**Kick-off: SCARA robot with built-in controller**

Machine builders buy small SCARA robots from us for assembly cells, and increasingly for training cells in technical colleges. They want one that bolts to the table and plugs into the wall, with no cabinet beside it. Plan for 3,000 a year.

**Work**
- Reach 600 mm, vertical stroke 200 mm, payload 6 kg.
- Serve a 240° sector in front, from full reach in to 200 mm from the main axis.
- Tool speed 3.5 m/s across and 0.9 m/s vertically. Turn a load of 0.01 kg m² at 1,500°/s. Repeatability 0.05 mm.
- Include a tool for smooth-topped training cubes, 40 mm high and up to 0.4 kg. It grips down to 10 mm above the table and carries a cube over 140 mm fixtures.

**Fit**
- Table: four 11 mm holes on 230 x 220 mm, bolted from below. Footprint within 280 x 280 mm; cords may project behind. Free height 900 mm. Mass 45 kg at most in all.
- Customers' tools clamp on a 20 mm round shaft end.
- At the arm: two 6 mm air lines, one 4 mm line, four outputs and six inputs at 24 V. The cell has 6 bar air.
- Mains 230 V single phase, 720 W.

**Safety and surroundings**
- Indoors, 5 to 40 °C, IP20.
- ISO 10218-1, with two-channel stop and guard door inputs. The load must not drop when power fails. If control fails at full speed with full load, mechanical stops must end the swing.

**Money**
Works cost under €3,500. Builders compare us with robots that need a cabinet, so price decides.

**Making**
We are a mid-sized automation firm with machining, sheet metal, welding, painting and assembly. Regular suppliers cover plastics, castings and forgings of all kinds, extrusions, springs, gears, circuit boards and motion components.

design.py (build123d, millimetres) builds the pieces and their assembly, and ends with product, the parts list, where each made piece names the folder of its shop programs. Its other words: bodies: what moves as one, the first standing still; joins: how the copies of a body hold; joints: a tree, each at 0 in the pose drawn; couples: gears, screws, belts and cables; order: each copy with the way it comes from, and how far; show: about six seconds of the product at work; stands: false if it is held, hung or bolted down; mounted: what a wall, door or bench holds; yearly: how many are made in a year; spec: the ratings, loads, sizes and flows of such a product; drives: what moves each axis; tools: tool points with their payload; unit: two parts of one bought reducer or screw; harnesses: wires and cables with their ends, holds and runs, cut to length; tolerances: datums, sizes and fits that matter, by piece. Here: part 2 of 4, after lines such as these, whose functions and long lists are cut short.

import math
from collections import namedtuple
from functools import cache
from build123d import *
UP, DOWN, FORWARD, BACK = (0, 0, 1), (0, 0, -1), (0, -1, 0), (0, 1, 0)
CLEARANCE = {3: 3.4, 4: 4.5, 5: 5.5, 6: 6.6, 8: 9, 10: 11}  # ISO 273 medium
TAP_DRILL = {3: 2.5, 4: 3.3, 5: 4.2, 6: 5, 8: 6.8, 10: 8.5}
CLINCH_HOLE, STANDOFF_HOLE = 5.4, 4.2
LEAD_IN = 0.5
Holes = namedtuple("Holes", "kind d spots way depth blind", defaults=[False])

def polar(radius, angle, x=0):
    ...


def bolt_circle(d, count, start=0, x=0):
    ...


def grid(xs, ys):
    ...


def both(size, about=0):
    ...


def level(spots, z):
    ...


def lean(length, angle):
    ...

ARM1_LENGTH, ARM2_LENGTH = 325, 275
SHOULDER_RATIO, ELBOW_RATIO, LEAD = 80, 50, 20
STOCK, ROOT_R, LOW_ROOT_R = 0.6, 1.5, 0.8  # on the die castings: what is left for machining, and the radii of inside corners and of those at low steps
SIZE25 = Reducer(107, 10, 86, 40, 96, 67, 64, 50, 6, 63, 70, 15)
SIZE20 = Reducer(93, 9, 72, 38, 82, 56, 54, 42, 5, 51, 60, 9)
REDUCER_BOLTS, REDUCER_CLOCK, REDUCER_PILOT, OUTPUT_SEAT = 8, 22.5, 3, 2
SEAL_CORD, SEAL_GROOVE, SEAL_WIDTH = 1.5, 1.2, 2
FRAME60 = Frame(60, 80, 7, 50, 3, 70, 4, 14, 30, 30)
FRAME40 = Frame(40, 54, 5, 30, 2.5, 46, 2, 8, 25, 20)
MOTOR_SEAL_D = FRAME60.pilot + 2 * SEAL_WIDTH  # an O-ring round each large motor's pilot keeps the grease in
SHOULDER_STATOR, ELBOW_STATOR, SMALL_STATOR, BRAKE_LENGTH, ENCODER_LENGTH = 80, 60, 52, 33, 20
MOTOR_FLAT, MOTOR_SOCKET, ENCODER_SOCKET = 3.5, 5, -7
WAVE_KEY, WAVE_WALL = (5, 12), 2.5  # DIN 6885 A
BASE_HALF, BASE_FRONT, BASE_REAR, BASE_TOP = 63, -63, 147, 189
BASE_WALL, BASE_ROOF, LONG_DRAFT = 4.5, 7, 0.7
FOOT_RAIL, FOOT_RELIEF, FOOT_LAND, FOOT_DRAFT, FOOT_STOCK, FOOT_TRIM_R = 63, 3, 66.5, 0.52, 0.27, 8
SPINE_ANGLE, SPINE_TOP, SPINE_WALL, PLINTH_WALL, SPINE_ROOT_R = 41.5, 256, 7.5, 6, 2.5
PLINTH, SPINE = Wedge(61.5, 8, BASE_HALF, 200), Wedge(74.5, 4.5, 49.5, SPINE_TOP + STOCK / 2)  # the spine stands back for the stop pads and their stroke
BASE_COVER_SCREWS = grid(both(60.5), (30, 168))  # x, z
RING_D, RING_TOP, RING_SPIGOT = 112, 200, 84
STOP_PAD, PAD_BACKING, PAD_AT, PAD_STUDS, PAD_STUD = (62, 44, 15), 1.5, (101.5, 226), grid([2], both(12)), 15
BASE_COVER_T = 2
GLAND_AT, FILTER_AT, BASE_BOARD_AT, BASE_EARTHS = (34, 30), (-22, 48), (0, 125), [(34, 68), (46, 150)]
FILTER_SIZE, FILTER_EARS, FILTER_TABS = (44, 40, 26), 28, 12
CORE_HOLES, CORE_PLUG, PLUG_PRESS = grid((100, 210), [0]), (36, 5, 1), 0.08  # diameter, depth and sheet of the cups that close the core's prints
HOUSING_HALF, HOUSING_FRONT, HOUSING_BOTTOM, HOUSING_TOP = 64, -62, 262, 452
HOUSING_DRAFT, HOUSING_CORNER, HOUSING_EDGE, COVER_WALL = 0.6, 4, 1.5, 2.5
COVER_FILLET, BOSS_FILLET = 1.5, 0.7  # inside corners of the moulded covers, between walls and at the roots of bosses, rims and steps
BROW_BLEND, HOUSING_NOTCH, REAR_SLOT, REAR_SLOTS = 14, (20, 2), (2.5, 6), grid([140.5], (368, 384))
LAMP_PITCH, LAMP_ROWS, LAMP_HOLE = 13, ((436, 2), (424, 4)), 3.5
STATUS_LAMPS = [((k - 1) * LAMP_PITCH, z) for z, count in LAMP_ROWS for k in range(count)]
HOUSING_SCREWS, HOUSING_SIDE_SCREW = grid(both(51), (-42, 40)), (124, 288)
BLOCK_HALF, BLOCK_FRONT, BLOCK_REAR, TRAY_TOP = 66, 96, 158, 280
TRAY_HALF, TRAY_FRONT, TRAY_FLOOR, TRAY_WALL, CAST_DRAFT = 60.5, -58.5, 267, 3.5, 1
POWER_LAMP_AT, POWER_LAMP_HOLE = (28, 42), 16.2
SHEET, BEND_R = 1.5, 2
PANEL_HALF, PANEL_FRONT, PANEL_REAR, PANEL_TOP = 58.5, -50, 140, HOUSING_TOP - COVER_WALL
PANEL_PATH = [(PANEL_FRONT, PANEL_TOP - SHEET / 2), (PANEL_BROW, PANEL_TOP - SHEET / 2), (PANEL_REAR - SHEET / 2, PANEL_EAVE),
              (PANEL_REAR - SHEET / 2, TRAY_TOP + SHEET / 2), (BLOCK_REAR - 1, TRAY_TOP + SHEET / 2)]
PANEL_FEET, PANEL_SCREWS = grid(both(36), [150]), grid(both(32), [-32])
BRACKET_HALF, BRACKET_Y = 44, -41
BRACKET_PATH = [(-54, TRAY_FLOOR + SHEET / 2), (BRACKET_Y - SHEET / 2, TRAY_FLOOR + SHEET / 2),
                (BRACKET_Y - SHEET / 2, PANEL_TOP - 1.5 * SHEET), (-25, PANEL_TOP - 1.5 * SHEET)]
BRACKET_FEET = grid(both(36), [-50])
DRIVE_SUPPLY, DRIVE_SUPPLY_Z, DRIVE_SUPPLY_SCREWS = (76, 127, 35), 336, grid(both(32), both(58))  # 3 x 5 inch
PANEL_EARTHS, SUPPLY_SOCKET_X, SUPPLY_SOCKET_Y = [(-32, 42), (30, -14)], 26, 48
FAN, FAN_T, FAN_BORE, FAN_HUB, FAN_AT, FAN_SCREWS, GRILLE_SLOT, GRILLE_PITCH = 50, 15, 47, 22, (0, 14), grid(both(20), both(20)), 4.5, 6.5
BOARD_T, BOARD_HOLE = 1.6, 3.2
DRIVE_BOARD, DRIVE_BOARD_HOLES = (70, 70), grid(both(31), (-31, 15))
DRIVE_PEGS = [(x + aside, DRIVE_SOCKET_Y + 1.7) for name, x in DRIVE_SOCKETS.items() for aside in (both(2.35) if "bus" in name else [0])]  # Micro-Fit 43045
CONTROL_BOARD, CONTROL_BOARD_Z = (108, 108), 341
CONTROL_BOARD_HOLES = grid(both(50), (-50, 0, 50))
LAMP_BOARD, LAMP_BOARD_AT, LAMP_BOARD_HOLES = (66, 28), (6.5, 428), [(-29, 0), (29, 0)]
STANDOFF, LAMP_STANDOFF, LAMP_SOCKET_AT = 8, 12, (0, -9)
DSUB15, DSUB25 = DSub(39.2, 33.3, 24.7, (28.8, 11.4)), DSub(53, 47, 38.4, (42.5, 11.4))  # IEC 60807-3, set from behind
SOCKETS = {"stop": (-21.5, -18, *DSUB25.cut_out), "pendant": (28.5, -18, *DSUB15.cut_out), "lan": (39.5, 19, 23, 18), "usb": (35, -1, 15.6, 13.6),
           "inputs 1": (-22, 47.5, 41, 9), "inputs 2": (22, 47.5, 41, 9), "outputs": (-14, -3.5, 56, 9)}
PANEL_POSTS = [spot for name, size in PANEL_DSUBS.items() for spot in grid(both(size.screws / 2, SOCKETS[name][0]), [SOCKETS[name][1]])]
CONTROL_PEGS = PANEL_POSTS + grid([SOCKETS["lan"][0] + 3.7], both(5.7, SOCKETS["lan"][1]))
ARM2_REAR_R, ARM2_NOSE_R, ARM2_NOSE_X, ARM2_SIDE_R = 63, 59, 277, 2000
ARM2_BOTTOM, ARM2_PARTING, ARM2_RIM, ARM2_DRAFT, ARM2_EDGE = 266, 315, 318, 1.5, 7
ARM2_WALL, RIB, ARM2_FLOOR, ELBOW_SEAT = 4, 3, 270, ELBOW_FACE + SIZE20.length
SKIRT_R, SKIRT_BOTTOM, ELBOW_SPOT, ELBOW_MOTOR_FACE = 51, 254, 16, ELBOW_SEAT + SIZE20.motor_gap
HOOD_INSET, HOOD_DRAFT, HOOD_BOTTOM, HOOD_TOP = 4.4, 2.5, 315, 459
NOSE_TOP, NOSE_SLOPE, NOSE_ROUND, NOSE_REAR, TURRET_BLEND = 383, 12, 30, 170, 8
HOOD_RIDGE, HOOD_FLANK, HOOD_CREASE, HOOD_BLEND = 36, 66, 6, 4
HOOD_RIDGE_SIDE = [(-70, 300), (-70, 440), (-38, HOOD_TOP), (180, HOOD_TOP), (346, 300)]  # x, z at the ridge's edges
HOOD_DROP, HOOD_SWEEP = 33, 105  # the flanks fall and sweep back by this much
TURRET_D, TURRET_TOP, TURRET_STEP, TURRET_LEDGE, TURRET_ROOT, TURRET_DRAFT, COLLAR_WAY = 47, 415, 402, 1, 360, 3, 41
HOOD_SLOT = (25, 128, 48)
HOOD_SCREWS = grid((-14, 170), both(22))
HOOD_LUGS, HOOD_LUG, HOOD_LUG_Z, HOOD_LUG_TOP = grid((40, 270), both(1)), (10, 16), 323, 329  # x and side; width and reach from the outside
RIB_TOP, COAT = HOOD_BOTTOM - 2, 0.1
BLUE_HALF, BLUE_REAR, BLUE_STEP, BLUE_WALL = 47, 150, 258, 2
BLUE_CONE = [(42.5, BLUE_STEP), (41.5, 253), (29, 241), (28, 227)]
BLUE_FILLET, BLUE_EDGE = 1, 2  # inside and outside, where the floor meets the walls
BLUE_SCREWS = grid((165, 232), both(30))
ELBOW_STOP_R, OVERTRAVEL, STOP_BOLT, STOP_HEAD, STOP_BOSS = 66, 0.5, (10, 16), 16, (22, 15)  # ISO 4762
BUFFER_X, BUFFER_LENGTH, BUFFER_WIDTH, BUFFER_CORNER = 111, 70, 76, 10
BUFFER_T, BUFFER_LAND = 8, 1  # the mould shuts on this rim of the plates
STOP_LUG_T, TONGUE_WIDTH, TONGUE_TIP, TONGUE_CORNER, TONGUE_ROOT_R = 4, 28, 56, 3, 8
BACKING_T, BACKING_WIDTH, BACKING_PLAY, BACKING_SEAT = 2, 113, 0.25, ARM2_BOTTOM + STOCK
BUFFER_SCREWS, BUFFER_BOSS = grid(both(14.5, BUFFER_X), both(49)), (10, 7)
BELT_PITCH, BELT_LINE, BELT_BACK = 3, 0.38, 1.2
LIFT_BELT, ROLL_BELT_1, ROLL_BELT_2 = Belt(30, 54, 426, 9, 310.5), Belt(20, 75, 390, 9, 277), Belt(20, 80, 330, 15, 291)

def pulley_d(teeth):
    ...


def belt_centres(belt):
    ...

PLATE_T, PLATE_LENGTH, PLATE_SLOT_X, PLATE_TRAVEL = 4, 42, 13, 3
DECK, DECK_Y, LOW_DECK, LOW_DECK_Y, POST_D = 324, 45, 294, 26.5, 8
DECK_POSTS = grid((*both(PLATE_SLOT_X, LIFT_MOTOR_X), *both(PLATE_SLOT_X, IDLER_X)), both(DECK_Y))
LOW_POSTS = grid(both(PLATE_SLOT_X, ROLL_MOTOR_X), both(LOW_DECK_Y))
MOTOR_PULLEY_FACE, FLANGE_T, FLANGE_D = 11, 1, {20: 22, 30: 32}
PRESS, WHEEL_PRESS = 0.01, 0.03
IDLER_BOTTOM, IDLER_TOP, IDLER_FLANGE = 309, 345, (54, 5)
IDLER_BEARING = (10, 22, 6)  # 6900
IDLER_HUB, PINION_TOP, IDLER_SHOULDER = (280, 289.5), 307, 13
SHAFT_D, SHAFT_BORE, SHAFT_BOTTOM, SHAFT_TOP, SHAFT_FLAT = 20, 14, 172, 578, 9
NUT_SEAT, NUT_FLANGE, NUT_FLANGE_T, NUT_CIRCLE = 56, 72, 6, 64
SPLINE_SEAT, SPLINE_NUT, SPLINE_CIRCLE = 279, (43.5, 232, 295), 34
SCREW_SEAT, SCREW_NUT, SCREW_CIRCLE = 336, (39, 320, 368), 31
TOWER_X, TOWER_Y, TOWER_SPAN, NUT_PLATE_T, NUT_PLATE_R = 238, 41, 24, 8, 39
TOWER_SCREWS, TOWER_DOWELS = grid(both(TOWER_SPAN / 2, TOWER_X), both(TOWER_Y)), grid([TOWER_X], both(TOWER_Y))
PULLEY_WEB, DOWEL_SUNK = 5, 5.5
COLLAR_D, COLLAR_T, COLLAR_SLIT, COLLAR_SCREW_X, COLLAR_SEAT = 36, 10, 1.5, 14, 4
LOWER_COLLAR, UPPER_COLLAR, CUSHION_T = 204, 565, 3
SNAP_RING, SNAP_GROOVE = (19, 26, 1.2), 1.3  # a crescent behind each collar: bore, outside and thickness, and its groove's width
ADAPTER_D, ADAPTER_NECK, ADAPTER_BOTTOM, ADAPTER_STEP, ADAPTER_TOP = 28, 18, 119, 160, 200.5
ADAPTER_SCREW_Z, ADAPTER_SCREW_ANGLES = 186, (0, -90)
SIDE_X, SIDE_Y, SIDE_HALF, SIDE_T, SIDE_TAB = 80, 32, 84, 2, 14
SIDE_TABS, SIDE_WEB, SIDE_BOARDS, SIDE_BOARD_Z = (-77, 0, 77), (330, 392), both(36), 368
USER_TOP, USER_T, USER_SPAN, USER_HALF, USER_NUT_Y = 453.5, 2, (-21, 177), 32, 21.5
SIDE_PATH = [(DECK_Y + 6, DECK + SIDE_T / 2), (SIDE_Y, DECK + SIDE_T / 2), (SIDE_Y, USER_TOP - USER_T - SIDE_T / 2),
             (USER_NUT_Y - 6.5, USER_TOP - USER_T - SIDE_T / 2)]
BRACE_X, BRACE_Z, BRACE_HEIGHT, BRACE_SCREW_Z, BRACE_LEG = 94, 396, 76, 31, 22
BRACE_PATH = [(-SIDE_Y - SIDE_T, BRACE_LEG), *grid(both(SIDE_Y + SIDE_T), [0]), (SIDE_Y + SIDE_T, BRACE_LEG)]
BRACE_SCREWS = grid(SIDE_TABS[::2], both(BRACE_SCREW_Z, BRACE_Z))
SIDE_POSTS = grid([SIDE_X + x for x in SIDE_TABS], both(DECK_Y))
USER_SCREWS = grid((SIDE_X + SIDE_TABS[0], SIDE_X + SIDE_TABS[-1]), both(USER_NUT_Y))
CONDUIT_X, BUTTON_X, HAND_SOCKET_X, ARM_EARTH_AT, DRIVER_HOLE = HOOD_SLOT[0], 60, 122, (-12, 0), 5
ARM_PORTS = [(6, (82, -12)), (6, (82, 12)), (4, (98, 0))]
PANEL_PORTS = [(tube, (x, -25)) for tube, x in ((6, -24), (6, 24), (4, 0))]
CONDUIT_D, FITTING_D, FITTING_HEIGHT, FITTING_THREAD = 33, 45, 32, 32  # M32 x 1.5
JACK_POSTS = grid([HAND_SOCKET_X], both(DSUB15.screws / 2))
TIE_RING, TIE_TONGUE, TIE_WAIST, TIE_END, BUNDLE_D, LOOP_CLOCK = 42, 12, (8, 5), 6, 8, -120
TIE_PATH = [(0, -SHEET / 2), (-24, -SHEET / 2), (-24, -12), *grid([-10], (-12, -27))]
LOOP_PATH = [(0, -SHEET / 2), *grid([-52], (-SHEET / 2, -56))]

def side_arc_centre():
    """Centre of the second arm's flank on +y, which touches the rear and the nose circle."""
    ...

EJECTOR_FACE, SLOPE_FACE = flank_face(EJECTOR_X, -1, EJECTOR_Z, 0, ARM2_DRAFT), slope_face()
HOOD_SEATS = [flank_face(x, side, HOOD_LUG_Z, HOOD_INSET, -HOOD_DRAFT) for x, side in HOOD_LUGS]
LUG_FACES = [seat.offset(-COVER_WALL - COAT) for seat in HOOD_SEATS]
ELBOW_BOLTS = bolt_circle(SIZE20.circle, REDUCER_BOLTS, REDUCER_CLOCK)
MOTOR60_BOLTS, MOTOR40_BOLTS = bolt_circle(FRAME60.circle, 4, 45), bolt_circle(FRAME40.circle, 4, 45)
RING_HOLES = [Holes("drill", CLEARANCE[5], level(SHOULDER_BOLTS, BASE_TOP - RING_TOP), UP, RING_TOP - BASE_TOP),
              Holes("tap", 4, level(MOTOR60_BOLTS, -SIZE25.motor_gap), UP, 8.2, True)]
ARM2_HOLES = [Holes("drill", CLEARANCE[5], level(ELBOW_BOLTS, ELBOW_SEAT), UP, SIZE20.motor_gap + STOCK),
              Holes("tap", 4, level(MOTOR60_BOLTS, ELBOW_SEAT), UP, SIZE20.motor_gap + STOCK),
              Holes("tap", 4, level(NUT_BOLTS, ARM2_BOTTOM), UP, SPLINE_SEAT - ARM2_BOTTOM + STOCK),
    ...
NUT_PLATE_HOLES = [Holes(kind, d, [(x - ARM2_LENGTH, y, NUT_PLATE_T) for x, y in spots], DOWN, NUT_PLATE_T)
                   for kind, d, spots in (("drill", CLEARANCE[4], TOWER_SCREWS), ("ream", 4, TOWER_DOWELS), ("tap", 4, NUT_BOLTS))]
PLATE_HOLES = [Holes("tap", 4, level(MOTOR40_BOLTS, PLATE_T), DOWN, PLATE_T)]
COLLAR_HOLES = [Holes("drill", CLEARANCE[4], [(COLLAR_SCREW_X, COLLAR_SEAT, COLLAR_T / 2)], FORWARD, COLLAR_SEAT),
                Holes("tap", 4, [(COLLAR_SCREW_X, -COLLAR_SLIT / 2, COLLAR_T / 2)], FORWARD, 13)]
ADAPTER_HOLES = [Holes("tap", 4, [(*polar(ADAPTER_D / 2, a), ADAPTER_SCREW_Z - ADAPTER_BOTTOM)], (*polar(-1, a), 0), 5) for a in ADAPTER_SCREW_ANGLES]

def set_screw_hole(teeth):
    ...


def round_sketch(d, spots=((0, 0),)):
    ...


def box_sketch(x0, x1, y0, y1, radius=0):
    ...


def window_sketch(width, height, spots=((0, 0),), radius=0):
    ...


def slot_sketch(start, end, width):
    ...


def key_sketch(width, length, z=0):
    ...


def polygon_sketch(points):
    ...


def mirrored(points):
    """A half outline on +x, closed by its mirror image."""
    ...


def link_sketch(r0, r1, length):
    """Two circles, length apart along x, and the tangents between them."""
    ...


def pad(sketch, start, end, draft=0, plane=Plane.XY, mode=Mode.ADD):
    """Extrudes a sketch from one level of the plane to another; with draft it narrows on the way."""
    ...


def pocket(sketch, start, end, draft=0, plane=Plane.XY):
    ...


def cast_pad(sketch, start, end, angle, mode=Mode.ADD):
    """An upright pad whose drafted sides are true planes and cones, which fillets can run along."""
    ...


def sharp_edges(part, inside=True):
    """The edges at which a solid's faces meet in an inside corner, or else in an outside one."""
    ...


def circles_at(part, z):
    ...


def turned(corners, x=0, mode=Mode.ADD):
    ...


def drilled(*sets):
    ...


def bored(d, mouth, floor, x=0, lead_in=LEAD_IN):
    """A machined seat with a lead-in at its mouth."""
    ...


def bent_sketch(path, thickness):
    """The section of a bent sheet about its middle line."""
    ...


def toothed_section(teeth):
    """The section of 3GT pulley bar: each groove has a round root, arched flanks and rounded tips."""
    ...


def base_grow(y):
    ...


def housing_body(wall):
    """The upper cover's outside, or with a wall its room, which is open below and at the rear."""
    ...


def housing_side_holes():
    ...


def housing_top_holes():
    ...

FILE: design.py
def upper_cover_shell():
    with BuildPart() as cover:
        add(housing_body(0))
        add(housing_body(COVER_WALL), mode=Mode.SUBTRACT)
        add(housing_top_holes(), mode=Mode.SUBTRACT)
        pocket(box_sketch(-80, 80, BLOCK_FRONT - 1.5, 200), HOUSING_BOTTOM, TRAY_TOP + ROOT_R, 3)  # clears the frame's block
        pocket(window_sketch(HOUSING_NOTCH[0], 10, [(0, HOUSING_FRONT)]), HOUSING_BOTTOM, HOUSING_BOTTOM + HOUSING_NOTCH[1], 10)
    return cover.part


def make_upper_cover():
    with BuildPart() as cover:
        add(upper_cover_shell())
        pocket(housing_side_holes(), -80, 80, plane=Plane.YZ)
        pocket(round_sketch(LAMP_HOLE, STATUS_LAMPS), -HOUSING_FRONT - 8, -HOUSING_FRONT, plane=Plane.XZ)
    return cover.part


# ---- Second arm: a die-cast tub, a moulded hood and the blue cover under the nose
def second_arm_plan(inset):
    centre = side_arc_centre()
    rear, nose = (hub + (hub - centre).normalized() * (r - inset) for hub, r in ((Vector(), ARM2_REAR_R), (Vector(ARM2_NOSE_X, 0), ARM2_NOSE_R)))
    with BuildSketch() as plan:
        with BuildLine():
            ThreePointArc(rear, (inset - ARM2_REAR_R, 0), (rear.X, -rear.Y))
            ThreePointArc(nose, (ARM2_NOSE_X + ARM2_NOSE_R - inset, 0), (nose.X, -nose.Y))
            for side in both(1):
                ThreePointArc((rear.X, side * rear.Y), (centre.X, side * (centre.Y + ARM2_SIDE_R - inset)), (nose.X, side * nose.Y))
        make_face()
    return plan.sketch


def second_arm_room():
    with BuildPart() as room:
        cast_pad(second_arm_plan(ARM2_WALL), ARM2_RIM, ARM2_FLOOR, ARM2_DRAFT)
        for x, y in [*DECK_POSTS, *SIDE_POSTS, *TOWER_DOWELS]:  # ribs tie the posts to the wall
            pocket(slot_sketch((x, y), (x, math.copysign(70, y)), RIB + 1.5), ARM2_FLOOR, RIB_TOP, 1.2)
    return room.part


def hood_lug(face):
    """A rib on the wall, whose head stands inside the hood and takes one of its side screws."""
    (width, reach), inset = HOOD_LUG, HOOD_INSET + COVER_WALL
    seat = Plane((face.origin.X, face.origin.Y, 0), face.x_dir, UP)
    with BuildPart() as lug:
        pad(box_sketch(*both(width / 2), ARM2_WALL / 3 - inset, reach - inset, 2), ARM2_FLOOR, HOOD_LUG_TOP, LONG_DRAFT, seat)
        pocket(box_sketch(*both(width), RIB_TOP - HOOD_LUG_Z, reach), 0, reach, plane=face)
        fillet(sharp_edges(lug.part), 1)
    return lug.part


def motor_pad_sketch():
    with BuildSketch() as motor_pad:
        add(round_sketch(SIZE20.flange + 1))
        add(round_sketch(2 * POST_D + 1, SIDE_POSTS[:2]), mode=Mode.SUBTRACT)
        fillet(motor_pad.vertices().filter_by(lambda v: abs(v.Y) > 1 and math.hypot(v.X, v.Y) > SIZE20.flange / 2 + 0.4), 3)
    return motor_pad.sketch


def tower_sketch():
    """Two rows of posts with webs between them carry the screw nut's plate."""
    with BuildSketch() as towers:
        add(round_sketch(POST_D + 1, TOWER_SCREWS + TOWER_DOWELS))
        add(window_sketch(TOWER_SPAN, RIB + 0.5, TOWER_DOWELS))
        fillet(towers.vertices().filter_by(lambda v: abs(v.X - TOWER_X) < TOWER_SPAN / 2), ROOT_R + 0.3)
    return towers.sketch


def buffer_sketch(width, grow=0):
    return window_sketch(BUFFER_LENGTH + 2 * grow, width + 2 * grow, [(BUFFER_X, 0)], BUFFER_CORNER + grow)


def second_arm_cores():
    """The two cored holes through the floor."""
    with BuildPart() as cores:
        pad(round_sketch(FRAME60.pilot - 2 * STOCK), ARM2_FLOOR + 1 + STOCK, ELBOW_SEAT - STOCK, 2)
        pad(round_sketch(NUT_SEAT - 2 * STOCK, [(ARM2_LENGTH, 0)]), SPLINE_SEAT + STOCK, ARM2_BOTTOM, 2)
    return cores.part


@cache
def second_arm_casting():
    with BuildPart() as arm:
        pad(second_arm_plan(0), ARM2_PARTING, ARM2_BOTTOM, ARM2_DRAFT)
        pad(second_arm_plan(0), ARM2_PARTING, ARM2_RIM, 3)
        fillet(arm.edges().group_by(Axis.Z)[0], ARM2_EDGE)
        fillet(arm.edges().group_by(Axis.Z)[-1], 2.5)
        add(second_arm_room(), mode=Mode.SUBTRACT)
        add([hood_lug(face) for face in LUG_FACES])
        cast_pad(round_sketch(2 * SKIRT_R), ARM2_BOTTOM, SKIRT_BOTTOM, 2)  # skirt round the elbow reducer
        cast_pad(round_sketch(SIZE20.flange + 2.5), SKIRT_BOTTOM, ELBOW_SEAT - STOCK, 3, Mode.SUBTRACT)
        pad(motor_pad_sketch(), ARM2_FLOOR, ELBOW_MOTOR_FACE + STOCK, 10)
        pad(round_sketch(NUT_FLANGE + 2, [(ARM2_LENGTH, 0)]), ARM2_FLOOR, SPLINE_SEAT + STOCK, 3)
        pad(round_sketch(POST_D, BLUE_SCREWS), ARM2_FLOOR, ARM2_FLOOR + 4.5, 3)
        pad(round_sketch(BUFFER_BOSS[0], BUFFER_SCREWS), ARM2_FLOOR, ARM2_FLOOR + BUFFER_BOSS[1], 3)
        for plan, top in ((round_sketch(POST_D + 1, [*DECK_POSTS, *SIDE_POSTS]), DECK), (round_sketch(POST_D + 1, LOW_POSTS), LOW_DECK), (tower_sketch(), SCREW_SEAT)):
            cast_pad(plan, ARM2_FLOOR, top + STOCK, LONG_DRAFT)
        fillet(sharp_edges(arm.part), ROOT_R)
        cast_pad(round_sketch(5, grid([SIDE_POSTS[0][0]], both(DECK_Y - 0.7))), ELBOW_SEAT - STOCK - ROOT_R, ARM2_FLOOR + 4, 3, Mode.SUBTRACT)  # cores under the rear posts
        fillet(sharp_edges(arm.part), ROOT_R)
        add(second_arm_cores(), mode=Mode.SUBTRACT)
    return arm.part


def make_second_arm():
    with BuildPart() as arm:
        add(second_arm_casting())
        pocket(round_sketch(POST_D + 2, [*DECK_POSTS, *SIDE_POSTS]), DECK, DECK + 1)
        pocket(round_sketch(POST_D + 2, LOW_POSTS), LOW_DECK, LOW_DECK + 1)
        pocket(window_sketch(800, 200), SCREW_SEAT, SCREW_SEAT + 1)
        pocket(round_sketch(NUT_FLANGE + 2, [(ARM2_LENGTH, 0)]), SPLINE_SEAT, SPLINE_SEAT + 1)
        pocket(round_sketch(FRAME60.corners + 0.2), ELBOW_MOTOR_FACE, ELBOW_MOTOR_FACE + 1)
        pocket(round_sketch(ELBOW_SPOT, ELBOW_BOLTS), ELBOW_MOTOR_FACE, ELBOW_MOTOR_FACE + 1)
        pocket(round_sketch(SIZE20.flange + 1), ELBOW_SEAT, SKIRT_BOTTOM)
        pocket(buffer_sketch(BACKING_WIDTH, BACKING_PLAY), ARM2_BOTTOM, BACKING_SEAT)
        bored(NUT_SEAT, SPLINE_SEAT, ARM2_BOTTOM, ARM2_LENGTH)
        pocket(round_sketch(MOTOR_SEAL_D), ELBOW_MOTOR_FACE, ELBOW_MOTOR_FACE - SEAL_GROOVE)
        bored(FRAME60.pilot, ELBOW_MOTOR_FACE - SEAL_GROOVE, ELBOW_SEAT, lead_in=0.3)
        bored(SIZE20.pilot, ELBOW_SEAT, ELBOW_SEAT + REDUCER_PILOT + 0.5)
        drilled(*ARM2_HOLES)
    return arm.part


def buffer_backing_blank():
    with BuildPart() as blank:
        pad(buffer_sketch(BACKING_WIDTH), 0, BACKING_T)
    return blank.part


def make_buffer_backing():
    with BuildPart() as backing:
        add(buffer_backing_blank())
        pocket(round_sketch(CLEARANCE[5], BUFFER_SCREWS), 0, BACKING_T)
    return backing.part


def make_stop_buffer():
    with BuildPart() as buffer:
        pad(buffer_sketch(BUFFER_WIDTH, -BUFFER_LAND), 0, BUFFER_T)
    return buffer.part


def make_stop_lug():
    with BuildSketch() as plan:
        add(buffer_sketch(BUFFER_WIDTH))
        add(box_sketch(TONGUE_TIP, BUFFER_X, *both(TONGUE_WIDTH / 2), TONGUE_CORNER))
        fillet(plan.vertices().filter_by(lambda v: v.X > ELBOW_STOP_R and abs(v.Y) < TONGUE_WIDTH), TONGUE_ROOT_R)
    with BuildPart() as lug:
        pad(plan.sketch, 0, STOP_LUG_T)
    return lug.part


def hood_ridge(wall):
    """The ridge with its ramp and flanks."""
    with BuildPart() as ridge:
        (x0, low), (_, heel), (x1, top), (x2, _), (x3, _) = HOOD_RIDGE_SIDE
        flank = [(x0, low), (x0, heel - HOOD_DROP), (x1, top - HOOD_DROP),
                 (x2 + (x3 - x2) * HOOD_DROP / (top - low) - HOOD_SWEEP, top - HOOD_DROP), (x3 - HOOD_SWEEP, low)]
        pad(box_sketch(x0, x3, *both(HOOD_FLANK)), low, top - wall)
        edge = [Vector(x, HOOD_RIDGE, z) for x, z in HOOD_RIDGE_SIDE]
        for k in (1, 2, 3):  # the slopes behind and in front, and a flank along each side
            ways = [Vector(flank[k][0], HOOD_FLANK, flank[k][1]) - edge[k]] + [Vector(BACK)] * (k != 2)
            for normal in ((edge[k + 1] - edge[k]).cross(way).normalized() for way in ways):
                for side in both(1) if normal.Y else [1]:
                    face = Plane((edge[k].X, side * HOOD_RIDGE, edge[k].Z), z_dir=(normal.X, side * normal.Y, normal.Z))
                    split(bisect_by=face.offset(-wall), keep=Keep.BOTTOM)
        creases = [e for e in ridge.edges() if e.center().Z > low + 1 and e.center().X > x0 + 1 and abs(e.center().Y) < HOOD_FLANK - 1]
        fillet(creases, HOOD_CREASE - wall)
    return ridge.part


def hood_nose(wall):
    """The rounded nose, and the turret for the shaft."""
    with BuildPart() as nose:
        pad(second_arm_plan(HOOD_INSET + wall), HOOD_BOTTOM, HOOD_TOP + 5, HOOD_DRAFT)
        split(bisect_by=Plane.YZ.offset(NOSE_REAR))
        top = Plane((ARM2_LENGTH, 0, NOSE_TOP), z_dir=(lean(1, NOSE_SLOPE), 0, 1)).offset(-wall)
        split(bisect_by=top, keep=Keep.BOTTOM)
        fillet(nose.faces().filter_by(top)[0].edges().sort_by(Axis.X)[1:], NOSE_ROUND - wall)
        root_d = TURRET_D + 2 * (lean(TURRET_TOP - TURRET_ROOT, TURRET_DRAFT) - wall)
        pad(round_sketch(root_d + 2 * TURRET_LEDGE, [(ARM2_LENGTH, 0)]), TURRET_ROOT, TURRET_STEP - wall, TURRET_DRAFT)
        fillet([e for e in nose.edges(Select.NEW) if e.bounding_box().size.Y > 1], TURRET_BLEND + wall)
        pad(round_sketch(root_d, [(ARM2_LENGTH, 0)]), TURRET_ROOT, TURRET_TOP - wall, TURRET_DRAFT)
        fillet(circles_at(nose.part, TURRET_TOP - wall), COVER_FILLET if wall else 2)
        root, rim = circles_at(nose.part, TURRET_STEP - wall).sort_by(SortBy.RADIUS)
        fillet(rim if wall else root, BOSS_FILLET)
    return nose.part


@cache
def hood_body(wall):
    """The arm cover's outside, or with a wall its room."""
    with BuildPart() as body:
        pad(second_arm_plan(HOOD_INSET + wall), HOOD_BOTTOM, HOOD_TOP + 5, HOOD_DRAFT)
        add(hood_ridge(wall), mode=Mode.INTERSECT)
        fillet([e for e in sharp_edges(body.part, inside=False) if e.center().Z > NOSE_TOP - NOSE_ROUND], HOOD_BLEND - wall)
        add(hood_nose(wall))
        if wall:  # bosses and a rim that bear on the user plate
            near, far, width = HOOD_SLOT
            pocket(round_sketch(9, HOOD_SCREWS), HOOD_TOP, USER_TOP, 2)
            pocket(slot_sketch((near, 0), (far, 0), width + 3.5), HOOD_TOP, USER_TOP, 2)
            fillet([e for e in sharp_edges(body.part, inside=False) if e.center().Z > USER_TOP], BOSS_FILLET)
    return body.part


def hood_openings():
    near, far, width = HOOD_SLOT
    with BuildPart() as openings:
        pad(slot_sketch((near, 0), (far, 0), width), HOOD_TOP + 1, USER_TOP - 1, 2)
        pad(round_sketch(CLEARANCE[4] + 0.5, HOOD_SCREWS), HOOD_TOP + 1, USER_TOP - 1, 1)
        pad(round_sketch(COLLAR_WAY, [(ARM2_LENGTH, 0)]), TURRET_TOP + 1, TURRET_TOP - COVER_WALL - 1, 2)
    return openings.part


def hood_notches():
    """They slide down over the side screws, and so leave the hood's height to the user plate."""
    radius, drop = (CLEARANCE[4] + 0.1) / 2, HOOD_LUG_Z - HOOD_BOTTOM + 1
    with BuildPart() as notches:
        for seat in HOOD_SEATS:
            pad(Pos(0, 1) * Rot(0, 0, -90) * link_sketch(radius, radius + lean(drop, 2), drop), 1, -COVER_WALL - 1, plane=seat)
    return notches.part


def make_arm_cover():
    with BuildPart() as cover:
        add(hood_body(0))
        add(hood_body(COVER_WALL), mode=Mode.SUBTRACT)
        add([hood_openings(), hood_notches()], mode=Mode.SUBTRACT)
    return cover.part


def blue_body(wall):
    """The lower cover's outside, or with a wall its room."""
    with BuildSketch() as plan:
        add(box_sketch(BLUE_REAR + wall, ARM2_LENGTH, *both(BLUE_HALF - wall)))
        fillet(plan.vertices().group_by(Axis.X)[0], 8 - wall)
        add(round_sketch(2 * (BLUE_HALF - wall), [(ARM2_LENGTH, 0)]))
    with BuildPart() as body:
        pad(plan.sketch, ARM2_BOTTOM, BLUE_STEP + wall, 3)
        lifts = (wall, 0.4 * wall, 0.4 * wall, wall)
        cone = [(r - wall, z + lift) for (r, z), lift in zip(BLUE_CONE, lifts)]
        turned([(0, cone[0][1]), *cone, (0, cone[-1][1])], ARM2_LENGTH)
        for (_, z), radius in zip(cone[1:], (6 - wall, 4 + wall, 3 - wall)):
            fillet(circles_at(body.part, z), radius)
        pocket(round_sketch(8 + 2 * wall, BLUE_SCREWS), BLUE_STEP, ARM2_BOTTOM - BLUE_WALL + wall, 3)  # screw wells
        fillet([e for e in sharp_edges(body.part, inside=False) if e.center().Z < ARM2_BOTTOM - BLUE_WALL], BLUE_FILLET if wall else BLUE_EDGE)
        if not wall:
            fillet(sharp_edges(body.part), BOSS_FILLET)
    return body.part


def blue_openings():
    bottom = BLUE_CONE[-1][1]
    with BuildPart() as openings:
        pad(round_sketch(COLLAR_WAY, [(ARM2_LENGTH, 0)]), bottom - 1, bottom + BLUE_WALL + 1, 2)
        pad(round_sketch(CLEARANCE[3] + 0.4, BLUE_SCREWS), ARM2_BOTTOM - BLUE_WALL - 1, ARM2_BOTTOM + 1, 1)
    return openings.part


def make_lower_cover():
    with BuildPart() as cover:
        add(blue_body(0))
        add(blue_body(BLUE_WALL), mode=Mode.SUBTRACT)
        add(blue_openings(), mode=Mode.SUBTRACT)
    return cover.part


def shifted(spots, by):
    return [(x + by[0], y + by[1]) for x, y in spots]


FILTER_SCREWS = shifted(grid([0], both(FILTER_EARS)), FILTER_AT)
SIDE_STANDOFFS = [spot for x in SIDE_BOARDS for spot in shifted(DRIVE_BOARD_HOLES, (x, SIDE_BOARD_Z))]
PORT_THREAD = {6: 14, 4: 12}


def make_base_cover():
    half, neck = (size.half + base_grow(BASE_REAR) - 0.5 for size in (PLINTH, SPINE))
    with BuildSketch() as outline:
        add(polygon_sketch(mirrored([(half, FOOT_RELIEF), (half, PLINTH.top), (neck, PLINTH.top), (neck, SPINE_TOP - 0.3)])))
        fillet(outline.vertices(), 3)
    with BuildPart() as cover:
        pad(outline.sketch, 0, BASE_COVER_T)
        for d, spots in ((CLEARANCE[4] + 0.5, BASE_COVER_SCREWS), (16.2, [GLAND_AT]), (CLINCH_HOLE, FILTER_SCREWS), (CLEARANCE[4], BASE_EARTHS),
                         (STANDOFF_HOLE, shifted(DRIVE_BOARD_HOLES, BASE_BOARD_AT))):
            pocket(round_sketch(d, spots), 0, BASE_COVER_T)
        for x in range(-28, 29, 8):  # these vent both the column and the spine
            pocket(slot_sketch((x, 178), (x, 225), 3), 0, BASE_COVER_T)
    return cover.part


def make_supply_bracket():
    with BuildPart() as bracket:
        pad(bent_sketch(BRACKET_PATH, SHEET), *both(BRACKET_HALF), plane=Plane.YZ)
        pocket(round_sketch(CLEARANCE[4], BRACKET_FEET), TRAY_FLOOR, TRAY_FLOOR + SHEET)
        pocket(round_sketch(CLINCH_HOLE, PANEL_SCREWS), PANEL_TOP - 2 * SHEET, PANEL_TOP)
        for holes in (round_sketch(CLEARANCE[3], shifted(DRIVE_SUPPLY_SCREWS, (0, DRIVE_SUPPLY_Z))),
                      round_sketch(STANDOFF_HOLE, shifted(LAMP_BOARD_HOLES, LAMP_BOARD_AT)), window_sketch(30, 20, shifted([LAMP_BOARD_AT], LAMP_SOCKET_AT), 4)):
            pocket(holes, -BRACKET_Y, SHEET - BRACKET_Y, plane=Plane.XZ)
    return bracket.part

def make_connector_panel():
    with BuildPart() as panel:
        pad(bent_sketch(PANEL_PATH, SHEET), *both(PANEL_HALF), plane=Plane.YZ)
        for d, spots in ((FITTING_THREAD + 0.3, [(0, 0)]), (POWER_LAMP_HOLE, [POWER_LAMP_AT]), (CLINCH_HOLE, HOUSING_SCREWS), (CLEARANCE[4], PANEL_EARTHS),
                         (CLEARANCE[4] + 0.5, PANEL_SCREWS)):
            pocket(round_sketch(d, spots), PANEL_TOP - SHEET, PANEL_TOP)
        for tube, spot in PANEL_PORTS:
            pocket(round_sketch(PORT_THREAD[tube] + 0.2, [spot]), 1, -SHEET - 1, plane=SLOPE_FACE)
        pocket(round_sketch(CLEARANCE[4], shifted(FAN_SCREWS, FAN_AT)), 1, -SHEET - 1, plane=SLOPE_FACE)
        for x in (k * GRILLE_PITCH for k in range(-3, 4)):  # the fan's grille
            reach = math.sqrt(((FAN_BORE - GRILLE_SLOT) / 2) ** 2 - x ** 2)
            pocket(slot_sketch(*shifted(grid([x], both(reach)), FAN_AT), GRILLE_SLOT), 1, -SHEET - 1, plane=SLOPE_FACE)
        for x, z, width, height in SOCKETS.values():
            pocket(window_sketch(width, height, [(x, CONTROL_BOARD_Z + z)], 1), -PANEL_REAR, SHEET - PANEL_REAR, plane=Plane.XZ)
        for d, spots in ((STANDOFF_HOLE, CONTROL_BOARD_HOLES), (BOARD_HOLE, PANEL_POSTS)):
            pocket(round_sketch(d, shifted(spots, (0, CONTROL_BOARD_Z))), -PANEL_REAR, SHEET - PANEL_REAR, plane=Plane.XZ)
        pocket(round_sketch(CLEARANCE[4] + 0.5, PANEL_FEET), TRAY_TOP, TRAY_TOP + SHEET)
    return panel.part


def make_drive_bracket():
    with BuildPart() as bracket:
        pad(bent_sketch(SIDE_PATH, SIDE_T), *both(SIDE_HALF), plane=Plane.YZ)
        low, high = SIDE_WEB
        for left, right in zip(SIDE_TABS, SIDE_TABS[1:]):  # three feet
            pocket(box_sketch(left + SIDE_TAB / 2, right - SIDE_TAB / 2, DECK - 10, low, 1), 0, -60, plane=Plane.XZ)
        pocket(box_sketch(*both(SIDE_HALF - SIDE_TAB), high, HOOD_TOP + 20, 8), 0, -60, plane=Plane.XZ)  # window for the leads
        pocket(round_sketch(CLEARANCE[4] + 0.5, grid(SIDE_TABS, [DECK_Y])), DECK, DECK + SIDE_T)
        pocket(round_sketch(CLINCH_HOLE, grid(SIDE_TABS[::2], [USER_NUT_Y])), USER_TOP - USER_T - SIDE_T, USER_TOP)
        for d, spots in ((STANDOFF_HOLE, SIDE_STANDOFFS), (CLINCH_HOLE, BRACE_SCREWS)):
            pocket(round_sketch(d, spots), 0, -60, plane=Plane.XZ)
    return bracket.part


def make_cross_brace():
    with BuildPart() as brace:
        pad(bent_sketch(BRACE_PATH, SIDE_T), *both(BRACE_HEIGHT / 2), plane=Plane.YZ)
        pocket(round_sketch(CLEARANCE[4] + 0.5, grid(both(BRACE_SCREW_Z), [BRACE_X - SIDE_TABS[-1]])), *both(60), plane=Plane.XZ)
    return brace.part


def make_user_plate():
    with BuildPart() as plate:
        pad(box_sketch(*USER_SPAN, *both(USER_HALF), 4), 0, USER_T)
        for d, spots in ((FITTING_THREAD + 0.3, [(CONDUIT_X, 0)]), (7.2, [(BUTTON_X, 0)]), (CLINCH_HOLE, HOOD_SCREWS), (CLEARANCE[4], [ARM_EARTH_AT]), (CLEARANCE[4] + 0.5, USER_SCREWS),
                         *((PORT_THREAD[tube] + 0.2, [spot]) for tube, spot in ARM_PORTS)):
            pocket(round_sketch(d, spots), 0, USER_T)
        pocket(window_sketch(*DSUB15.cut_out[::-1], [(HAND_SOCKET_X, 0)], 2), 0, USER_T)
        pocket(slot_sketch(*JACK_POSTS, BOARD_HOLE), 0, USER_T)
        pocket(round_sketch(DRIVER_HOLE, LOW_POSTS), 0, USER_T)  # a long hex key reaches the roll motor's plate through these
    return plate.part


def wire_bracket(path):
    (tongue, tip), (width, height) = path[-1], TIE_WAIST
    with BuildPart() as bracket:
        pad(bent_sketch(path, SHEET), *both(TIE_TONGUE / 2), plane=Plane.YZ)
        pad(round_sketch(TIE_RING), 0, -SHEET)
        pocket(round_sketch(FITTING_THREAD + 0.3), 0, -SHEET)
        for side in both(1):
            pocket(box_sketch(side * width / 2, side * TIE_TONGUE, *both(height / 2, tip + TIE_END), 1), *both(SHEET, -tongue), plane=Plane.XZ)
    return bracket.part


def make_tie_bracket():
    return wire_bracket(TIE_PATH)


def make_loop_bracket():
    return wire_bracket(LOOP_PATH)


def belt_plate(slot_y):
    """Carries a 40 mm motor or the idler; its slots tension the belt."""
    with BuildPart() as plate:
        pad(window_sketch(PLATE_LENGTH, 2 * slot_y + 13, radius=3), 0, PLATE_T)
        pocket(round_sketch(FRAME40.pilot + 0.3), 0, PLATE_T)
        for x, y in grid(both(PLATE_SLOT_X), both(slot_y)):
            pocket(slot_sketch(*grid(both(PLATE_TRAVEL / 2, x), [y]), CLEARANCE[4]), 0, PLATE_T)
        drilled(*PLATE_HOLES)
    return plate.part


def make_wide_belt_plate():
    return belt_plate(DECK_Y)


def make_narrow_belt_plate():
    return belt_plate(LOW_DECK_Y)


def nut_plate_outline():
    rear, front, half = TOWER_X - TOWER_SPAN / 2 - 6 - ARM2_LENGTH, TOWER_X + TOWER_SPAN / 2 + 8 - ARM2_LENGTH, TOWER_Y + 6
    touch = math.degrees(math.atan2(half, front) - math.acos(NUT_PLATE_R / math.hypot(front, half)))
    with BuildSketch() as outline:
        with BuildLine():
            Polyline(polar(NUT_PLATE_R, touch), (front, half), (rear, half), (rear, -half), (front, -half), polar(NUT_PLATE_R, -touch))
            ThreePointArc(polar(NUT_PLATE_R, -touch), (NUT_PLATE_R, 0), polar(NUT_PLATE_R, touch))
        make_face()
        fillet([v for v in outline.vertices() if v.X < 0], 4)
    return outline.sketch


def make_nut_plate():
    with BuildPart() as plate:
        pad(nut_plate_outline(), 0, NUT_PLATE_T)
        bored(NUT_SEAT, 0, NUT_PLATE_T)
        drilled(*NUT_PLATE_HOLES)
    return plate.part


# ---- Turned pieces: outlines of (radius, z, chamfer)
def ring_outline():
    seat, foot = BASE_TOP - RING_TOP, -SIZE25.motor_gap
    spigot, recess = (RING_SPIGOT - 0.04) / 2, -REDUCER_PILOT - 0.5
    return [(FRAME60.pilot / 2, foot + SEAL_GROOVE, 0.3), (MOTOR_SEAL_D / 2, foot + SEAL_GROOVE), (MOTOR_SEAL_D / 2, foot),
            (spigot, foot, LEAD_IN), (spigot, seat), (RING_D / 2, seat, LEAD_IN), (RING_D / 2, 0, LEAD_IN),
            (SIZE25.pilot / 2, 0, LEAD_IN), (SIZE25.pilot / 2, recess), (FRAME60.pilot / 2, recess, LEAD_IN)]


def make_motor_flange():
    with BuildPart() as flange:
        turned(ring_outline())
        drilled(*RING_HOLES)
    return flange.part


def tube_outline(bore, outside, length):
    return [(bore / 2, 0), (outside / 2, 0), (outside / 2, length), (bore / 2, length)]


def make_tube(bore, outside, length):
    with BuildPart() as tube:
        turned(tube_outline(bore, outside, length))
    return tube.part


IDLER_SPACER = (IDLER_BEARING[0] + 0.2, 13.5, IDLER_TOP - IDLER_BOTTOM - 2 * IDLER_BEARING[2])


def make_idler_spacer():
    return make_tube(*IDLER_SPACER)


# A nut's pulley: teeth, the nut's diameter and bolt circle, and how far it reaches over the nut and beyond it
NutPulley = namedtuple("NutPulley", "teeth nut circle over beyond")
SCREW_PULLEY = NutPulley(LIFT_BELT.large, SCREW_NUT[0], SCREW_CIRCLE, 2, 11)
SPLINE_PULLEY = NutPulley(ROLL_BELT_2.large, SPLINE_NUT[0], SPLINE_CIRCLE, 4.5, 12)


def nut_pulley_outline(size):
    rim, seat, recess, bore = pulley_d(size.teeth) / 2, size.nut / 2, size.circle / 2 + 4.5, SHAFT_D / 2 + 1
    return [(seat, -size.over, LEAD_IN), (rim, -size.over), (rim, size.beyond), (recess, size.beyond, LEAD_IN), (recess, PULLEY_WEB), (bore, PULLEY_WEB, 0.3), (bore, 0, 0.3), (seat, 0)]


def nut_pulley_holes(size):
    return Holes("drill", CLEARANCE[4], level(bolt_circle(size.circle, 6), 0), UP, PULLEY_WEB)


def toothed_wheel(teeth, outline):
    """A wheel that is turned from toothed bar."""
    heights, rim = [corner[1] for corner in outline], pulley_d(teeth) / 2
    with BuildPart() as wheel:
        pad(toothed_section(teeth), min(heights), max(heights))
        turned([(r + (r == rim), *rest) for r, *rest in outline], mode=Mode.INTERSECT)
    return wheel.part


def nut_pulley(size):
    with BuildPart() as pulley:
        add(toothed_wheel(size.teeth, nut_pulley_outline(size)))
        drilled(nut_pulley_holes(size))
    return pulley.part


def make_screw_nut_pulley():
    return nut_pulley(SCREW_PULLEY)


def make_spline_nut_pulley():
    return nut_pulley(SPLINE_PULLEY)


IDLER_PULLEY_SPAN = (ROLL_BELT_1.z - 1.5 - IDLER_HUB[0], IDLER_HUB[1] - IDLER_HUB[0])


def idler_pulley_outline():
    bore, rim, (low, high) = IDLER_BEARING[0] / 2, pulley_d(ROLL_BELT_1.large) / 2, IDLER_PULLEY_SPAN
    return [(bore, 0, LEAD_IN), (rim - 6, 0), (rim - 6, low, LEAD_IN), (rim, low), (rim, high), (bore, high, LEAD_IN)]


def make_idler_pulley():
    return toothed_wheel(ROLL_BELT_1.large, idler_pulley_outline())


def idler_pinion_outline():
    bore, rim, length = IDLER_BEARING[0] / 2, pulley_d(ROLL_BELT_2.small) / 2, PINION_TOP - IDLER_HUB[1]
    return [(bore, 0, LEAD_IN), (rim, 0), (rim, length), (bore, length, LEAD_IN)]


def make_idler_pinion():
    return toothed_wheel(ROLL_BELT_2.small, idler_pinion_outline())


IDLER_SHAFT_ENDS, IDLER_COLLAR = (0.3, IDLER_TOP - IDLER_HUB[0] - 0.3), PINION_TOP - IDLER_HUB[0]
IDLER_WHEEL_SEAT = IDLER_BEARING[0] + WHEEL_PRESS  # knurled; pinion and pulley are pressed on
IDLER_SHAFT_HOLES = [Holes("tap", 4, [(0, 0, z)], way, 8, True) for z, way in zip(IDLER_SHAFT_ENDS, (UP, DOWN))]


def idler_shaft_outline():
    """Its collar is the pinion's upper flange."""
    (foot, head), shoulder = IDLER_SHAFT_ENDS, IDLER_BOTTOM - IDLER_HUB[0]
    wheels, collar, journal = IDLER_WHEEL_SEAT / 2, FLANGE_D[ROLL_BELT_2.small] / 2, IDLER_BEARING[0] / 2
    return [(0, foot), (wheels, foot, LEAD_IN), (wheels, IDLER_COLLAR), (collar, IDLER_COLLAR), (collar, IDLER_COLLAR + FLANGE_T),
            (IDLER_SHOULDER / 2, IDLER_COLLAR + FLANGE_T), (IDLER_SHOULDER / 2, shoulder), (journal, shoulder), (journal, head, LEAD_IN), (0, head)]


def make_idler_shaft():
    with BuildPart() as shaft:
        turned(idler_shaft_outline())
        drilled(*IDLER_SHAFT_HOLES)
    return shaft.part


IDLER_HOUSING_HOLES = Holes("drill", CLEARANCE[4], level(MOTOR40_BOLTS, IDLER_FLANGE[1]), DOWN, IDLER_FLANGE[1])


def idler_housing_outline():
    low, high = IDLER_BOTTOM - DECK - PLATE_T, IDLER_TOP - DECK - PLATE_T
    body, seat, width, (flange, thick) = FRAME40.pilot / 2, (IDLER_BEARING[1] - PRESS) / 2, IDLER_BEARING[2], IDLER_FLANGE
    return [(seat, low, LEAD_IN), (body, low, LEAD_IN), (body, 0), (flange / 2, 0, LEAD_IN), (flange / 2, thick, LEAD_IN), (body, thick), (body, high, LEAD_IN),
            (seat, high, LEAD_IN), (seat, high - width), (seat - 1.5, high - width), (seat - 1.5, low + width + 0.1), (seat, low + width + 0.1)]


def make_idler_housing():
    with BuildPart() as housing:
        turned(idler_housing_outline())
        drilled(IDLER_HOUSING_HOLES)
    return housing.part


def collar_outline():
    return [(r, z, LEAD_IN) for r, z in tube_outline(SHAFT_D, COLLAR_D, COLLAR_T)]


COLLAR_COUNTERBORE = 7.5


def make_stop_collar():
    with BuildPart() as collar:
        turned(collar_outline())
        pocket(round_sketch(COLLAR_COUNTERBORE, [(COLLAR_SCREW_X, COLLAR_T / 2)]), -COLLAR_SEAT, -COLLAR_D, plane=Plane.XZ)
        drilled(*COLLAR_HOLES)
        pocket(box_sketch(0, COLLAR_D, *both(COLLAR_SLIT / 2)), 0, COLLAR_T)
    return collar.part


ADAPTER_FLOOR = SHAFT_BOTTOM - ADAPTER_BOTTOM
ADAPTER_PORTS = [Holes("tap", 5, [(0, 0, z)], way, 8) for z, way in ((0, UP), (ADAPTER_FLOOR, DOWN))]


def adapter_outline():
    step, top, passage = ADAPTER_STEP - ADAPTER_BOTTOM, ADAPTER_TOP - ADAPTER_BOTTOM, TAP_DRILL[5] / 2
    return [(passage, 0), (ADAPTER_NECK / 2, 0, 1), (ADAPTER_NECK / 2, step), (ADAPTER_D / 2, step, 1), (ADAPTER_D / 2, top, LEAD_IN),
            (SHAFT_D / 2, top, LEAD_IN), (SHAFT_D / 2, ADAPTER_FLOOR), (passage, ADAPTER_FLOOR)]


def make_tool_adapter():
    with BuildPart() as adapter:
        turned(adapter_outline())
        drilled(*ADAPTER_PORTS, *ADAPTER_HOLES)
    return adapter.part


# ---- Bare circuit boards
def bare_board(size, holes):
    with BuildPart() as board:
        pad(window_sketch(*size), 0, BOARD_T)
        pocket(round_sketch(BOARD_HOLE, holes), 0, BOARD_T)
    return board.part


def make_drive_board():
    return bare_board(DRIVE_BOARD, DRIVE_BOARD_HOLES + DRIVE_PEGS)


def make_controller_board():
    return bare_board(CONTROL_BOARD, CONTROL_BOARD_HOLES + CONTROL_PEGS)


def make_lamp_board():
    return bare_board(LAMP_BOARD, LAMP_BOARD_HOLES)


# ---- Bought drive units. A reducer's origin is its input face, a motor's its flange; both point to +z.
OUTPUT_PLATE = 12


def reducer_holes(size, tapped):
    kind, d = ("tap", 5) if tapped else ("drill", CLEARANCE[5])
    return Holes(kind, d, level(bolt_circle(size.circle, REDUCER_BOLTS, REDUCER_CLOCK), 0), UP, size.flange_t)


def output_holes(size):
    return Holes("tap", size.screw, level(bolt_circle(size.output_circle, REDUCER_BOLTS), size.length), DOWN, OUTPUT_PLATE)


def make_circular_spline(size, tapped):
    """The toothed ring with the outer race of the crossed roller bearing."""
    top, race = size.length - OUTPUT_SEAT - 1, size.length - OUTPUT_PLATE - 2
    with BuildPart() as ring:
        turned([(size.cup / 2, -REDUCER_PILOT), (size.pilot / 2 - 0.01, -REDUCER_PILOT, LEAD_IN), (size.pilot / 2 - 0.01, 0),
                (size.seal / 2, 0), (size.seal / 2, SEAL_GROOVE), (size.seal / 2 + SEAL_WIDTH, SEAL_GROOVE), (size.seal / 2 + SEAL_WIDTH, 0),
                (size.flange / 2, 0, 0.3), (size.flange / 2, size.flange_t, 0.3), (size.body / 2, size.flange_t), (size.body / 2, top, LEAD_IN),
                (size.output / 2 + 0.02, top), (size.output / 2 + 0.02, race + 9), (size.output / 2 + 3.52, race + 5.5), (size.output / 2 + 0.02, race + 2),
                (size.output / 2 + 0.02, race - 0.5), (size.cup / 2, race - 0.5)])
        drilled(reducer_holes(size, tapped))
    return ring.part


def make_flexspline(size):
    """The thin cup with the output flange, which is the bearing's inner race."""
    cup, hub, race = size.cup / 2 - 0.2, size.output / 2 - 0.01, size.length - OUTPUT_PLATE - 2
    with BuildPart() as output:
        turned([(cup - 0.6, 2), (cup, 2), (cup, race), (hub, race), (hub, race + 2), (hub + 3.5, race + 5.5), (hub, race + 9), (hub, size.length, LEAD_IN),
                (0, size.length), (0, size.length - 5), (14, size.length - 5), (14, race), (cup - 0.6, race)])
        drilled(output_holes(size))
    return output.part


def wave_top(size):
    return FRAME60.shaft_length - size.motor_gap + WAVE_WALL


def make_wave_generator(size):
    top, cam = wave_top(size), size.cup / 2 - 0.85
    with BuildPart() as generator:
        turned([(FRAME60.shaft / 2, 0, LEAD_IN), (13, 0), (13, 3), (cam, 3, LEAD_IN), (cam, 12, LEAD_IN), (13, 12), (13, top, LEAD_IN),
                (CLEARANCE[5] / 2, top), (CLEARANCE[5] / 2, top - WAVE_WALL), (FRAME60.shaft / 2, top - WAVE_WALL)])
        pocket(box_sketch(0, FRAME60.shaft / 2 + 2.3, *both(WAVE_KEY[0] / 2)), 0, top - WAVE_WALL)
    return generator.part


def motor_bolts(frame):
    return bolt_circle(frame.circle, frame.screws, 45)


def motor_section(frame, fluted=True):
    with BuildSketch() as section:
        Rectangle(frame.square, frame.square)
        Circle(frame.corners / 2, mode=Mode.INTERSECT)
        if fluted:  # corner flutes for the screws' heads
            for near, far in zip(bolt_circle(frame.circle, 4, 45), bolt_circle(frame.circle + 20, 4, 45)):
                add(slot_sketch(near, far, 9), mode=Mode.SUBTRACT)
    return section.sketch


def make_motor_stator(frame, length):
    journal, gap = frame.shaft / 2 + 0.02, frame.rotor / 2 + 0.5
    with BuildPart() as stator:
        pad(motor_section(frame, False), 0, -frame.flange_t)
        pad(motor_section(frame), -frame.flange_t, -length)
        turned([(0, 0), (frame.pilot / 2 - 0.01, 0), (frame.pilot / 2 - 0.01, frame.pilot_t, LEAD_IN), (0, frame.pilot_t)])
        turned([(0, frame.pilot_t), (journal, frame.pilot_t), (journal, -10), (gap, -10), (gap, 8 - length), (journal, 8 - length), (journal, -length), (0, -length)], mode=Mode.SUBTRACT)
        pocket(round_sketch(CLEARANCE[4], motor_bolts(frame)), 0, -frame.flange_t)
    return stator.part


WAVE_KEY_Z, WAVE_KEY_FLOOR = FRAME60.shaft_length - WAVE_KEY[1] / 2 - 1.5, FRAME60.shaft / 2 - 3
ROTOR_HOLE = Holes("tap", 5, [(0, 0, FRAME60.shaft_length)], DOWN, 11, True)


def make_motor_rotor(frame, length, tail=0):
    shaft, magnet = frame.shaft / 2 - 0.005, frame.rotor / 2
    with BuildPart() as rotor:
        turned([(0, frame.shaft_length), (shaft, frame.shaft_length, LEAD_IN), (shaft, -10.1), (magnet, -10.1), (magnet, 8.1 - length), (shaft, 8.1 - length),
                (shaft, -length - tail - 6), (0, -length - tail - 6)])
        if frame is FRAME60:
            pocket(key_sketch(*WAVE_KEY, WAVE_KEY_Z), WAVE_KEY_FLOOR, frame.shaft, plane=Plane.YZ)
            drilled(ROTOR_HOLE)
        else:
            pocket(box_sketch(MOTOR_FLAT, frame.shaft, *both(frame.shaft)), 6, frame.shaft_length)
    return rotor.part


def make_brake():
    with BuildPart() as brake:
        pad(motor_section(FRAME40), 0, -BRAKE_LENGTH)
        pocket(round_sketch(FRAME40.shaft + 0.04), 0, -BRAKE_LENGTH)
    return brake.part


def socket_face(frame):
    """Where a motor's two sockets open: in the end of a large encoder cap, in the side of a small one."""
    if frame is FRAME60:
        return Plane((0, 14, -ENCODER_LENGTH), (1, 0, 0), DOWN)
    return Plane((0, -frame.square / 2, -ENCODER_LENGTH / 2), (1, 0, 0), FORWARD)


def make_encoder(frame):
    with BuildPart() as encoder:
        pad(motor_section(frame), 0, -ENCODER_LENGTH)
        pocket(round_sketch(frame.shaft + 0.5), 0, -7)
        for x, width in ((MOTOR_SOCKET, 10.4), (ENCODER_SOCKET, 7.4)):  # Micro-Fit 2 x 3 and 2 x 2
            pocket(window_sketch(width, 7.4, [(x, 0)]), 0, -6.5, plane=socket_face(frame))
    return encoder.part


def make_key(width, length):
    with BuildPart() as key:
        pad(key_sketch(width, length), 0, width, plane=Plane.YZ)
    return key.part


def make_motor_pulley(teeth):
    with BuildPart() as pulley:
        pad(toothed_section(teeth), 0, MOTOR_PULLEY_FACE)
        for z in (-FLANGE_T, MOTOR_PULLEY_FACE):
            pad(round_sketch(FLANGE_D[teeth]), z, z + FLANGE_T)
        pocket(round_sketch(FRAME40.shaft), -FLANGE_T, MOTOR_PULLEY_FACE + FLANGE_T)
        drilled(set_screw_hole(teeth))
    return pulley.part


def make_belt(belt):
    small, large, centres = pulley_d(belt.small) / 2, pulley_d(belt.large) / 2, belt_centres(belt)
    with BuildPart() as band:
        pad(link_sketch(small + BELT_BACK, large + BELT_BACK, centres), 0, belt.width)
        pocket(link_sketch(small, large, centres), 0, belt.width)
    return band.part


def make_spline_shaft():
    """All ball tracks run out at both ends, so that the nuts run on and off."""
    length, radius, track, start = SHAFT_TOP - SHAFT_BOTTOM, SHAFT_D / 2 - 0.01, 1.6, -LEAD / 2
    with BuildPart() as thread:
        with BuildLine():
            Helix(LEAD, LEAD, radius)
        with BuildSketch(Plane.XZ):
            with Locations((radius + 0.6, 0)):
                Circle(track)
        sweep(is_frenet=True)
    with BuildPart() as shaft:
        turned([(r, z, LEAD_IN) for r, z in tube_outline(SHAFT_BORE, 2 * radius, length)])
        for turn in range(math.ceil((length - start) / LEAD)):  # ball screw track
            with Locations(Location((0, 0, start + turn * LEAD), (0, 0, 40))):
                add(thread.part, mode=Mode.SUBTRACT)
        pocket(round_sketch(2.4, bolt_circle(SHAFT_D + 1.2, 3, 90)), 0, length)  # spline tracks
        for z in (LOWER_COLLAR - SNAP_GROOVE, UPPER_COLLAR + COLLAR_T):  # grooves for the snap rings
            turned([(r, z - SHAFT_BOTTOM + along) for r, along in tube_outline(SNAP_RING[0], SHAFT_D + 2, SNAP_GROOVE)], mode=Mode.SUBTRACT)
        pocket(box_sketch(SHAFT_FLAT, SHAFT_D, *both(SHAFT_D)), *both(5, ADAPTER_SCREW_Z - SHAFT_BOTTOM))
    return shaft.part


NUT_RING, NUT_RACES = {SPLINE_NUT: 33, SCREW_NUT: 28}, (4, 22)


def nut_race(nut, play):
    """Two rows of balls between a nut and its flanged ring, from the flange's seat onward."""
    return [(nut[0] / 2 + play + rise, z + along) for z in NUT_RACES for rise, along in ((0, -2.5), (2.5, 0), (0, 2.5))]


def make_nut_ring(nut):
    with BuildPart() as ring:
        turned([(nut[0] / 2 + 0.02, -NUT_FLANGE_T), *nut_race(nut, 0.02), (nut[0] / 2 + 0.02, NUT_RING[nut]), (NUT_SEAT / 2 - 0.01, NUT_RING[nut], LEAD_IN),
                (NUT_SEAT / 2 - 0.01, 0), (NUT_FLANGE / 2, 0, 0.3), (NUT_FLANGE / 2, -NUT_FLANGE_T, 0.3)])
        pocket(round_sketch(CLEARANCE[4], bolt_circle(NUT_CIRCLE, 6, 30)), 0, -NUT_FLANGE_T)
    return ring.part


NUT_NOSE = SPLINE_NUT[2] - SPLINE_SEAT


def nut_holes(circle):
    return Holes("tap", 4, level(bolt_circle(circle, 6), -NUT_NOSE), UP, 8, True)


def make_ball_nut(nut, circle):
    far, bore = nut[2] - nut[1] - NUT_NOSE, SHAFT_D / 2 + 0.02
    with BuildPart() as ball_nut:
        turned([(bore, -NUT_NOSE, LEAD_IN), (nut[0] / 2 - 0.01, -NUT_NOSE, LEAD_IN), *nut_race(nut, -0.01), (nut[0] / 2 - 0.01, far, LEAD_IN), (bore, far, LEAD_IN)])
        drilled(nut_holes(circle))
    return ball_nut.part


def make_bearing_ring(outer):
    bore, outside, width = IDLER_BEARING
    split_at = 6.9 + 0.02 * outer
    race = [(split_at, width), (split_at, width / 2 + 1), (split_at + 1, width / 2), (split_at, width / 2 - 1), (split_at, 0)]
    with BuildPart() as ring:
        turned([((outside if outer else bore) / 2, z, 0.3) for z in (0, width)] + race)
    return ring.part


def make_o_ring(bore):
    with BuildPart() as ring:
        Torus((bore + SEAL_CORD) / 2, SEAL_CORD / 2)
    return ring.part


def make_stop_pad():
    length, height, thickness = STOP_PAD
    with BuildPart() as block:
        pad(window_sketch(length, height, radius=2), PAD_BACKING, PAD_BACKING + thickness)
        fillet(block.edges().group_by(Axis.Z)[-1], 1)
    return block.part


def make_pad_backing():
    with BuildPart() as backing:
        pad(window_sketch(*STOP_PAD[:2], radius=2), 0, PAD_BACKING)
        pad(round_sketch(5, PAD_STUDS), 0, -PAD_STUD)
        chamfer(backing.edges().group_by(Axis.Z)[0], LEAD_IN)
    return backing.part


def make_snap_ring():
    """A crescent that is pushed on from the side; its tips reach 1 mm past the shaft's middle."""
    bore, outside, thickness = SNAP_RING
    with BuildPart() as ring:
        turned(tube_outline(bore, outside, thickness))
        pocket(box_sketch(1, outside, *both(outside)), 0, thickness)
    return ring.part


def make_core_plug():
    (d, depth, sheet), rim = CORE_PLUG, (CORE_PLUG[0] + PLUG_PRESS) / 2
    with BuildPart() as plug:
        turned([(d / 2 - sheet, 0), (rim, 0), (rim, depth, sheet), (0, depth), (0, depth - sheet), (d / 2 - sheet, depth - sheet, LEAD_IN)])
    return plug.part
